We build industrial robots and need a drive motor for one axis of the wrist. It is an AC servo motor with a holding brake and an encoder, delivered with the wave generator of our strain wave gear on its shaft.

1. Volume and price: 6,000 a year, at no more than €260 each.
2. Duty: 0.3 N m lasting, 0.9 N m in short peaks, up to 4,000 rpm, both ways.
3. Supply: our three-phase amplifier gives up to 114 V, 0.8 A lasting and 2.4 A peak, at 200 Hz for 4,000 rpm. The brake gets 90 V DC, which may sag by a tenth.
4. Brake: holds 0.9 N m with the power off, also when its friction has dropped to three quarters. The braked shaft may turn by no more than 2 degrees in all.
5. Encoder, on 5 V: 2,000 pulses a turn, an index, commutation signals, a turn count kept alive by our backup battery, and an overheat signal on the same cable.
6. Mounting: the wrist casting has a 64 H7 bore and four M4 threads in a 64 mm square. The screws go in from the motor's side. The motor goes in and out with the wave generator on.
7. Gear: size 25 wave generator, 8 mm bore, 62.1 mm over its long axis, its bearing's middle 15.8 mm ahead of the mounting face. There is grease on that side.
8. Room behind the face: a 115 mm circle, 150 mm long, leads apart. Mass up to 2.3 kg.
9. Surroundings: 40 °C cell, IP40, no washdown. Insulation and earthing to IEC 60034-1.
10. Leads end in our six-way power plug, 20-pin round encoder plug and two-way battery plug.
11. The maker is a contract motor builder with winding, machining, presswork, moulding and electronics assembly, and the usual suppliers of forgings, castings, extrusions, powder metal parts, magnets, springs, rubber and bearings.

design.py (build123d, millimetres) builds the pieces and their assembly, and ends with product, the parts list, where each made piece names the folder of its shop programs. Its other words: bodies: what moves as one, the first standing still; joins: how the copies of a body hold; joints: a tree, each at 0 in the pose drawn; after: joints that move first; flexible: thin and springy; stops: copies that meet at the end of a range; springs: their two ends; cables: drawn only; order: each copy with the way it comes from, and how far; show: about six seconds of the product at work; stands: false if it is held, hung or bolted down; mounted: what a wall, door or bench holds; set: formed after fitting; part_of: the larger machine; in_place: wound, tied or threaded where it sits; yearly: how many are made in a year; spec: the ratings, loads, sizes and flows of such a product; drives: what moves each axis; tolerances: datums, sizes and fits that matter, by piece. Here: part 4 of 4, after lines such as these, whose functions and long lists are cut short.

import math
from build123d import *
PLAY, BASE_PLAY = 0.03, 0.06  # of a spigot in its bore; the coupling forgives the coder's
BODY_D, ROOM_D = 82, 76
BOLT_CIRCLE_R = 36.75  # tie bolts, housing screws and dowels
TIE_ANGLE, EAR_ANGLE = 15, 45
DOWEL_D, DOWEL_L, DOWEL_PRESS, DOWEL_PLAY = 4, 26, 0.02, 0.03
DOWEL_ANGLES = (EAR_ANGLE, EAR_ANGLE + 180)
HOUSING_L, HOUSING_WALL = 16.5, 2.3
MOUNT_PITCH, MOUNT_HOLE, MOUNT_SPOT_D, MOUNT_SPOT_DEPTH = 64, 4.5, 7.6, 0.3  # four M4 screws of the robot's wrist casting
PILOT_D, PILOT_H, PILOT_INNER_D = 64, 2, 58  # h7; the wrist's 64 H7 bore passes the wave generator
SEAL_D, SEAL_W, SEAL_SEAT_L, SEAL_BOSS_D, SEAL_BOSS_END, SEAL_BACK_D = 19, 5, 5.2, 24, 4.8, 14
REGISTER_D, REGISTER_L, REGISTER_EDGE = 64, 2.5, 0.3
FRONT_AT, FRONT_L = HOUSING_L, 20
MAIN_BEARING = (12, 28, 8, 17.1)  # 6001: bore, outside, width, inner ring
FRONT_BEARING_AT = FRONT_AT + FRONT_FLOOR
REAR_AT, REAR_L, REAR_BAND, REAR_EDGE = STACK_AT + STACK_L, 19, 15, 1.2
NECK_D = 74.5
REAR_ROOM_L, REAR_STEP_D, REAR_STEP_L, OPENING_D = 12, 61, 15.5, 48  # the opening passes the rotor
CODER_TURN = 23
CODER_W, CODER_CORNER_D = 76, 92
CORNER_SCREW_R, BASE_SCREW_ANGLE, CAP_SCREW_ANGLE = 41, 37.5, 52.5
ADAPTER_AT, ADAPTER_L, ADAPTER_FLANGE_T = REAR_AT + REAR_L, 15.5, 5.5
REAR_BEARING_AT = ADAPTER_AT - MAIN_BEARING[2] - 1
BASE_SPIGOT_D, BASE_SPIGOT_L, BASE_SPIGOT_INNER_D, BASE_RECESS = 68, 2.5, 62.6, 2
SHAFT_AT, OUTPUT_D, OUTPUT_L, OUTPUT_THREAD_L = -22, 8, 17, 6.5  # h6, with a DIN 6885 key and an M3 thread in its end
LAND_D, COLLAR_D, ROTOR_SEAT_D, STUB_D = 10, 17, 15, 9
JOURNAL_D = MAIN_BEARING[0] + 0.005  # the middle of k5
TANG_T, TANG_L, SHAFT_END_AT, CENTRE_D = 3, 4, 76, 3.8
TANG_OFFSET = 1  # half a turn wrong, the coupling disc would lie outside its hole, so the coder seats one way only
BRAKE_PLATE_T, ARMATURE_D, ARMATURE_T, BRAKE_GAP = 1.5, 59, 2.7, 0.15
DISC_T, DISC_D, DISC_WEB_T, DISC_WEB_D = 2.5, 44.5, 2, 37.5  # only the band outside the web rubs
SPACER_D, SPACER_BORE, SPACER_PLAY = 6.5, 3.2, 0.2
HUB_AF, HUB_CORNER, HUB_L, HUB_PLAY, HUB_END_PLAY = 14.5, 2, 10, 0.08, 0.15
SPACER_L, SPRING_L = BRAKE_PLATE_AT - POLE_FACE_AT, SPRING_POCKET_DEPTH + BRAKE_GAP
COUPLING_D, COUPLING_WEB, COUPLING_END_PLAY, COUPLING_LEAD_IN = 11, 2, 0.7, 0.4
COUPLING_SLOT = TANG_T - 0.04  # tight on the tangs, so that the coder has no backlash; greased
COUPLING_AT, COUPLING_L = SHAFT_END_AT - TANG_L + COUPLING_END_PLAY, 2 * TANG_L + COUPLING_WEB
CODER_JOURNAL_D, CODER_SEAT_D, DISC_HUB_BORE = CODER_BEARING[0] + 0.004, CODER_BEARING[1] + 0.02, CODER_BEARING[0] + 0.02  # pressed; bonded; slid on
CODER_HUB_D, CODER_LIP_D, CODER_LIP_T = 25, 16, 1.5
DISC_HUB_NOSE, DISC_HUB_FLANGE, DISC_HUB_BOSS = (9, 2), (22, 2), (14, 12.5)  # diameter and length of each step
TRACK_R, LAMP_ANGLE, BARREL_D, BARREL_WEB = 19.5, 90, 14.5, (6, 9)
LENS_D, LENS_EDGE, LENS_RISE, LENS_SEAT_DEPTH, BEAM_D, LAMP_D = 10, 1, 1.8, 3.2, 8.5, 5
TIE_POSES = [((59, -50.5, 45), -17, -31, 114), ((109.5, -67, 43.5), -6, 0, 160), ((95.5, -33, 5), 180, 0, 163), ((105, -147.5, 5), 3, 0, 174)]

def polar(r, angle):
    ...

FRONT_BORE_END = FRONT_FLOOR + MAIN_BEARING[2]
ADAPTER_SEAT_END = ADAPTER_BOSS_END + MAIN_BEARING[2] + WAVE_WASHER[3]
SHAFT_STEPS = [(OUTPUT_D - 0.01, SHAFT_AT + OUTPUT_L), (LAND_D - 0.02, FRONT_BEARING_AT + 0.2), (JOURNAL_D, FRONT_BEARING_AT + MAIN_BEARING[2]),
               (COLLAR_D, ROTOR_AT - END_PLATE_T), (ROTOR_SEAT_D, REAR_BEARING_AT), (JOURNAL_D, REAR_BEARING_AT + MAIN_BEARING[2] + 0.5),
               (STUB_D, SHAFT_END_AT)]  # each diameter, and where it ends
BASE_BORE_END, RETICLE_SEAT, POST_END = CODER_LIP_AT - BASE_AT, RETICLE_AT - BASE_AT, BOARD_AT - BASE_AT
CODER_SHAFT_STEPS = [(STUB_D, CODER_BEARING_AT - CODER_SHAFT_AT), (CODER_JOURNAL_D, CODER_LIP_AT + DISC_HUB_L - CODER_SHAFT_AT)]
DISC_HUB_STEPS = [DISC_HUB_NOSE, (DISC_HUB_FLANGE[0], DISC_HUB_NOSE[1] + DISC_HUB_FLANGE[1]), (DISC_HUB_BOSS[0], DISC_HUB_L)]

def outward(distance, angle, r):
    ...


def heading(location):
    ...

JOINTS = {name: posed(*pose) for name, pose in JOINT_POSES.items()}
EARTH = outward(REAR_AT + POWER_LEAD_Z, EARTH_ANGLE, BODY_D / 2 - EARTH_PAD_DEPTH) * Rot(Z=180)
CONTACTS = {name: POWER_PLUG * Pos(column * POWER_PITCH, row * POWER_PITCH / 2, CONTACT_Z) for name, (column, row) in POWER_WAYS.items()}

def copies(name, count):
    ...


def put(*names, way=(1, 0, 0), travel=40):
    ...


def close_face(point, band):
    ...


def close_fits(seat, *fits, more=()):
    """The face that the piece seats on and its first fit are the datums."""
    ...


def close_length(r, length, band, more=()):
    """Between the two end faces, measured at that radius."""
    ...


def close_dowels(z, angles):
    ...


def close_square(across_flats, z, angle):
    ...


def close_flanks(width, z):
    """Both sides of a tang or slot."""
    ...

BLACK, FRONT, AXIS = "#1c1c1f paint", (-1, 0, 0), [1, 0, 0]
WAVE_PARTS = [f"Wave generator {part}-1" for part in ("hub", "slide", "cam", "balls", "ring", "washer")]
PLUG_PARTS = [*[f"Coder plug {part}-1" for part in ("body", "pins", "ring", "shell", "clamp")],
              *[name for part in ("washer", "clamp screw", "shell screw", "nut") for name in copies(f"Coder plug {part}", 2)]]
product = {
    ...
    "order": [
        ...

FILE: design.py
        put(*copies("Brake screw", 3), way=FRONT),
        {"group": "housing", "steps": [
            put("Brake housing-1"),
            put("Shaft seal-1", way=FRONT),
            put("Brake grommet-1", way=(0, -1, 0), travel=15)]},
        put("@housing", way=FRONT, travel=50),
        put(*copies("Housing screw", 4), way=FRONT),
        put("Coupling disc-1"),
        {"group": "pulse coder", "steps": [
            put("Coder base-1"),
            put("Wire grommet-1"),  # it is closed round the thin wires later, once their plugs have passed the hole
            {"group": "coder spindle", "steps": [
                put("Coder shaft-1"),
                put("Coder bearing outer ring-1", "Coder bearing inner ring-1"),
                put("Bearing spacer-1"),
                put("Coder wave spring washer-1"),
                put("Coder bearing outer ring-2", "Coder bearing inner ring-2")]},
            put("@coder spindle", way=FRONT),  # held against the lip while the retaining compound sets
            put("Lamp-1", way=FRONT),
            put("Lens-1"),
            # The hub turns on a mandrel under a microscope, and the disc's tracks are centred within 0.01 before its adhesive is cured by UV.
            {"group": "code wheel", "steps": [put("Disc hub-1"), put("Encoder disc-1")]},
            put("@code wheel"),
            put("Set screw-1", way=(0, 0, -1)),
            # The sockets are soldered on now; their plugs come with the wires, and are pushed on before the cap goes on
            {"group": "board", "steps": [put("Encoder board-1"), put("Cable socket-1", "Cable plug-1"), put("Lead socket-1", "Lead plug-1"),
                                         put("Lead socket-2", "Lead plug-2")]},
            put("@board"),
            put(*copies("Board screw", 3)),
            # With the disc turning, the reticle is slid along its slot until A and B lie 90 degrees apart; then its adhesive is cured by UV.
            put("Reticle-1", way=heading(outward(0, CODER_TURN + LAMP_ANGLE, 0)))]},
        put("@pulse coder"),
        # A current through the coils now holds the rotor, while the hub is turned to the tracks and locked against its bearing.
        put(*copies("Coder screw", 4)),
        put("Gasket-1", travel=50),
        {"group": "cap", "steps": [put("Cap-1"), put("Cable grommet-1", way=(0, -1, 0), travel=15), {"put": ["Strain relief tie-1"], "in_place": "tied"}]},
        put("@cap", travel=50),
        put(*copies("Cap washer", 4)),
        put(*copies("Cap screw", 4)),
        put("Earth terminal-1", way=heading(EARTH), travel=15),
        put("Earth screw-1", way=heading(EARTH), travel=15),
        *[put(f"Inline joint-{k + 1}", f"Joint sleeve-{k + 1}", way=(0, -1, 1)) for k in range(len(JOINTS))],
        {"put": [f"{colour} marker-1" for colour in ("Red", "White", "Blue", "Yellow")], "in_place": "threaded"},
        put("Power plug-1", *copies("Power plug contact", len(CONTACTS)), way=(0, 0, 1)),
        {"put": ["Shrink sleeve-1"], "in_place": "threaded"},
        put("Battery plug-1", way=(0, 0, 1)),
        put(*PLUG_PARTS, way=(0, 0, 1)),
        {"put": [*copies("Cable tie", len(TIE_POSES)), "Wide cable tie-1", "Plug tie-1"], "in_place": "tied"},
        put("Output key-1", way=(0, -1, 0), travel=10),
        put(*WAVE_PARTS, way=FRONT),
        put("End washer-1", way=FRONT),
        put("End screw-1", way=FRONT),
    ],
    "show": [{"move": {"brake": BRAKE_GAP}, "seconds": 0.4},
             {"move": {"shaft": 1080}, "seconds": 2.2},
             {"move": {"shaft": 900}, "seconds": 0.8},
             {"move": {"shaft": 0}, "seconds": 2.2},
             {"move": {"brake": 0}, "seconds": 0.4}],
    "spec": {
        "grams": 2000,
        "volts": 114, "watts": 126, "rpm": 4000,
        "ambient": 85,  # the air round the encoder board, at rated load in a 40 C cell
        "loads": [{"joint": "shaft", "newton_metres": 0.9}],
        "mates": [["Brake housing-1", f"holes {MOUNT_PITCH}"]],
    },
    "tolerances": {
        "Brake housing": close_fits((0, PILOT_D / 2 + 5, 0), (PILOT_D, -1, "h7"), (SEAL_D, 0, "H8"), (REGISTER_D, HOUSING_L - 1.5, "H7", EAR_ANGLE)),
        # The lengths of brackets, adapter and shaft set the main bearings' preload and the coupling's end play.
        "Front bracket": close_fits((0, ROOM_D / 2 + 1.5, FRONT_L), (MAIN_BEARING[1], FRONT_BORE_END - 4, "H7"), (REGISTER_D - PLAY, -1, "h7"),
                                    more=[close_face((0, MAIN_BEARING[1] / 2 - 1, FRONT_BORE_END), 0.05), *close_dowels(FRONT_L - 3, DOWEL_ANGLES)]),
        "Rear bracket": close_fits((0, ROOM_D / 2 + 1.5, 0), (OPENING_D, REAR_L - 2, "H7"),
                                   more=[close_face((0, NECK_D / 2 - 2, REAR_L), 0.05), *close_dowels(3, DOWEL_ANGLES[:1]),
                                         *[close_face((Rot(Z=DOWEL_ANGLES[1]) * Pos(BOLT_CIRCLE_R, side * (DOWEL_D + DOWEL_PLAY) / 2, 3)).position, 0.015)
                                           for side in (-1, 1)]]),
        "Coder adapter": close_fits((0, OPENING_D / 2 + 10, 0), (OPENING_D - PLAY, -1, "h7"), (MAIN_BEARING[1], -4, "H7"),
                                    (BASE_SPIGOT_D, ADAPTER_L - 1.5, "H7"),
                                    more=[close_face((0, MAIN_BEARING[1] / 2 - 2, ADAPTER_SEAT_END), 0.05), close_face((0, CODER_W / 2 - 2, ADAPTER_L), 0.05)]),
        "Shaft": close_fits((0, COLLAR_D / 2 - 1, SHAFT_STEPS[2][1]), (JOURNAL_D, FRONT_BEARING_AT + 3, "js5"), (JOURNAL_D, REAR_BEARING_AT + 4, "js5"),
                            (SHAFT_STEPS[0][0], SHAFT_AT + 5, "h6"), (SHAFT_STEPS[1][0], 0, "h6"),
                            more=[close_face((0, ROTOR_SEAT_D / 2 - 0.8, REAR_BEARING_AT), 0.05), close_face((0, TANG_OFFSET, SHAFT_END_AT), 0.1),
                                  *close_flanks(TANG_T, SHAFT_END_AT - TANG_L / 2)]),
        # Tangs and slots grip by 0.04.
        "Coder shaft": close_fits((0, STUB_D / 2 - 0.8, CODER_SHAFT_STEPS[0][1]), (CODER_JOURNAL_D, CODER_SHAFT_STEPS[0][1] + 3, "js5"),
                                  more=close_flanks(TANG_T, TANG_L / 2)),
        "Coupling disc": {"general": "ISO 2768-mK", "datums": [[0, -COUPLING_D / 4, 0]],
                          "features": [*close_flanks(COUPLING_SLOT, TANG_L / 2),
                                       *[close_face((TANG_OFFSET + side * COUPLING_SLOT / 2, 0, COUPLING_L - TANG_L / 2), 0.01) for side in (-1, 1)]]},
        # The base's lip, the reticle's seat and the hub's length set the disc's gap.
        "Coder base": close_fits((*polar(CORNER_SCREW_R, 45), 0), (BASE_SPIGOT_D - BASE_PLAY, -1, "h7"), (CODER_SEAT_D, 4, "H6"),
                                 more=[close_face((0, CODER_LIP_D / 2 + 0.5, BASE_BORE_END), 0.03),
                                       close_face((*polar(TRACK_R + LENS_D / 2 + 1, LAMP_ANGLE), RETICLE_SEAT), 0.03)]),
        "Disc hub": close_fits((0, DISC_HUB_NOSE[0] / 2 - 0.7, 0), (DISC_HUB_BORE, 2, "H6"),
                               more=[close_face((0, DISC_HUB_FLANGE[0] / 2 - 2, DISC_HUB_STEPS[1][1]), 0.03)]),
        # These three set the brake's air gap.
        "Brake spacer": close_length(SPACER_D / 2 - 0.5, SPACER_L, 0.02),
        "Friction disc": close_length(DISC_D / 2 - 2, DISC_T, 0.02, close_square(HUB_AF + HUB_PLAY, DISC_T / 2, 0)),
        "Brake armature": close_length(DISC_D / 2 - 2, ARMATURE_T, 0.01),
        # The square lets the braked shaft turn by 0.9 degrees.
        "Brake hub": close_fits((0, LAND_D / 2 + 2, HUB_L), (LAND_D, HUB_L / 2, "H7"), more=close_square(HUB_AF, HUB_L / 2, 45)),
    },
}
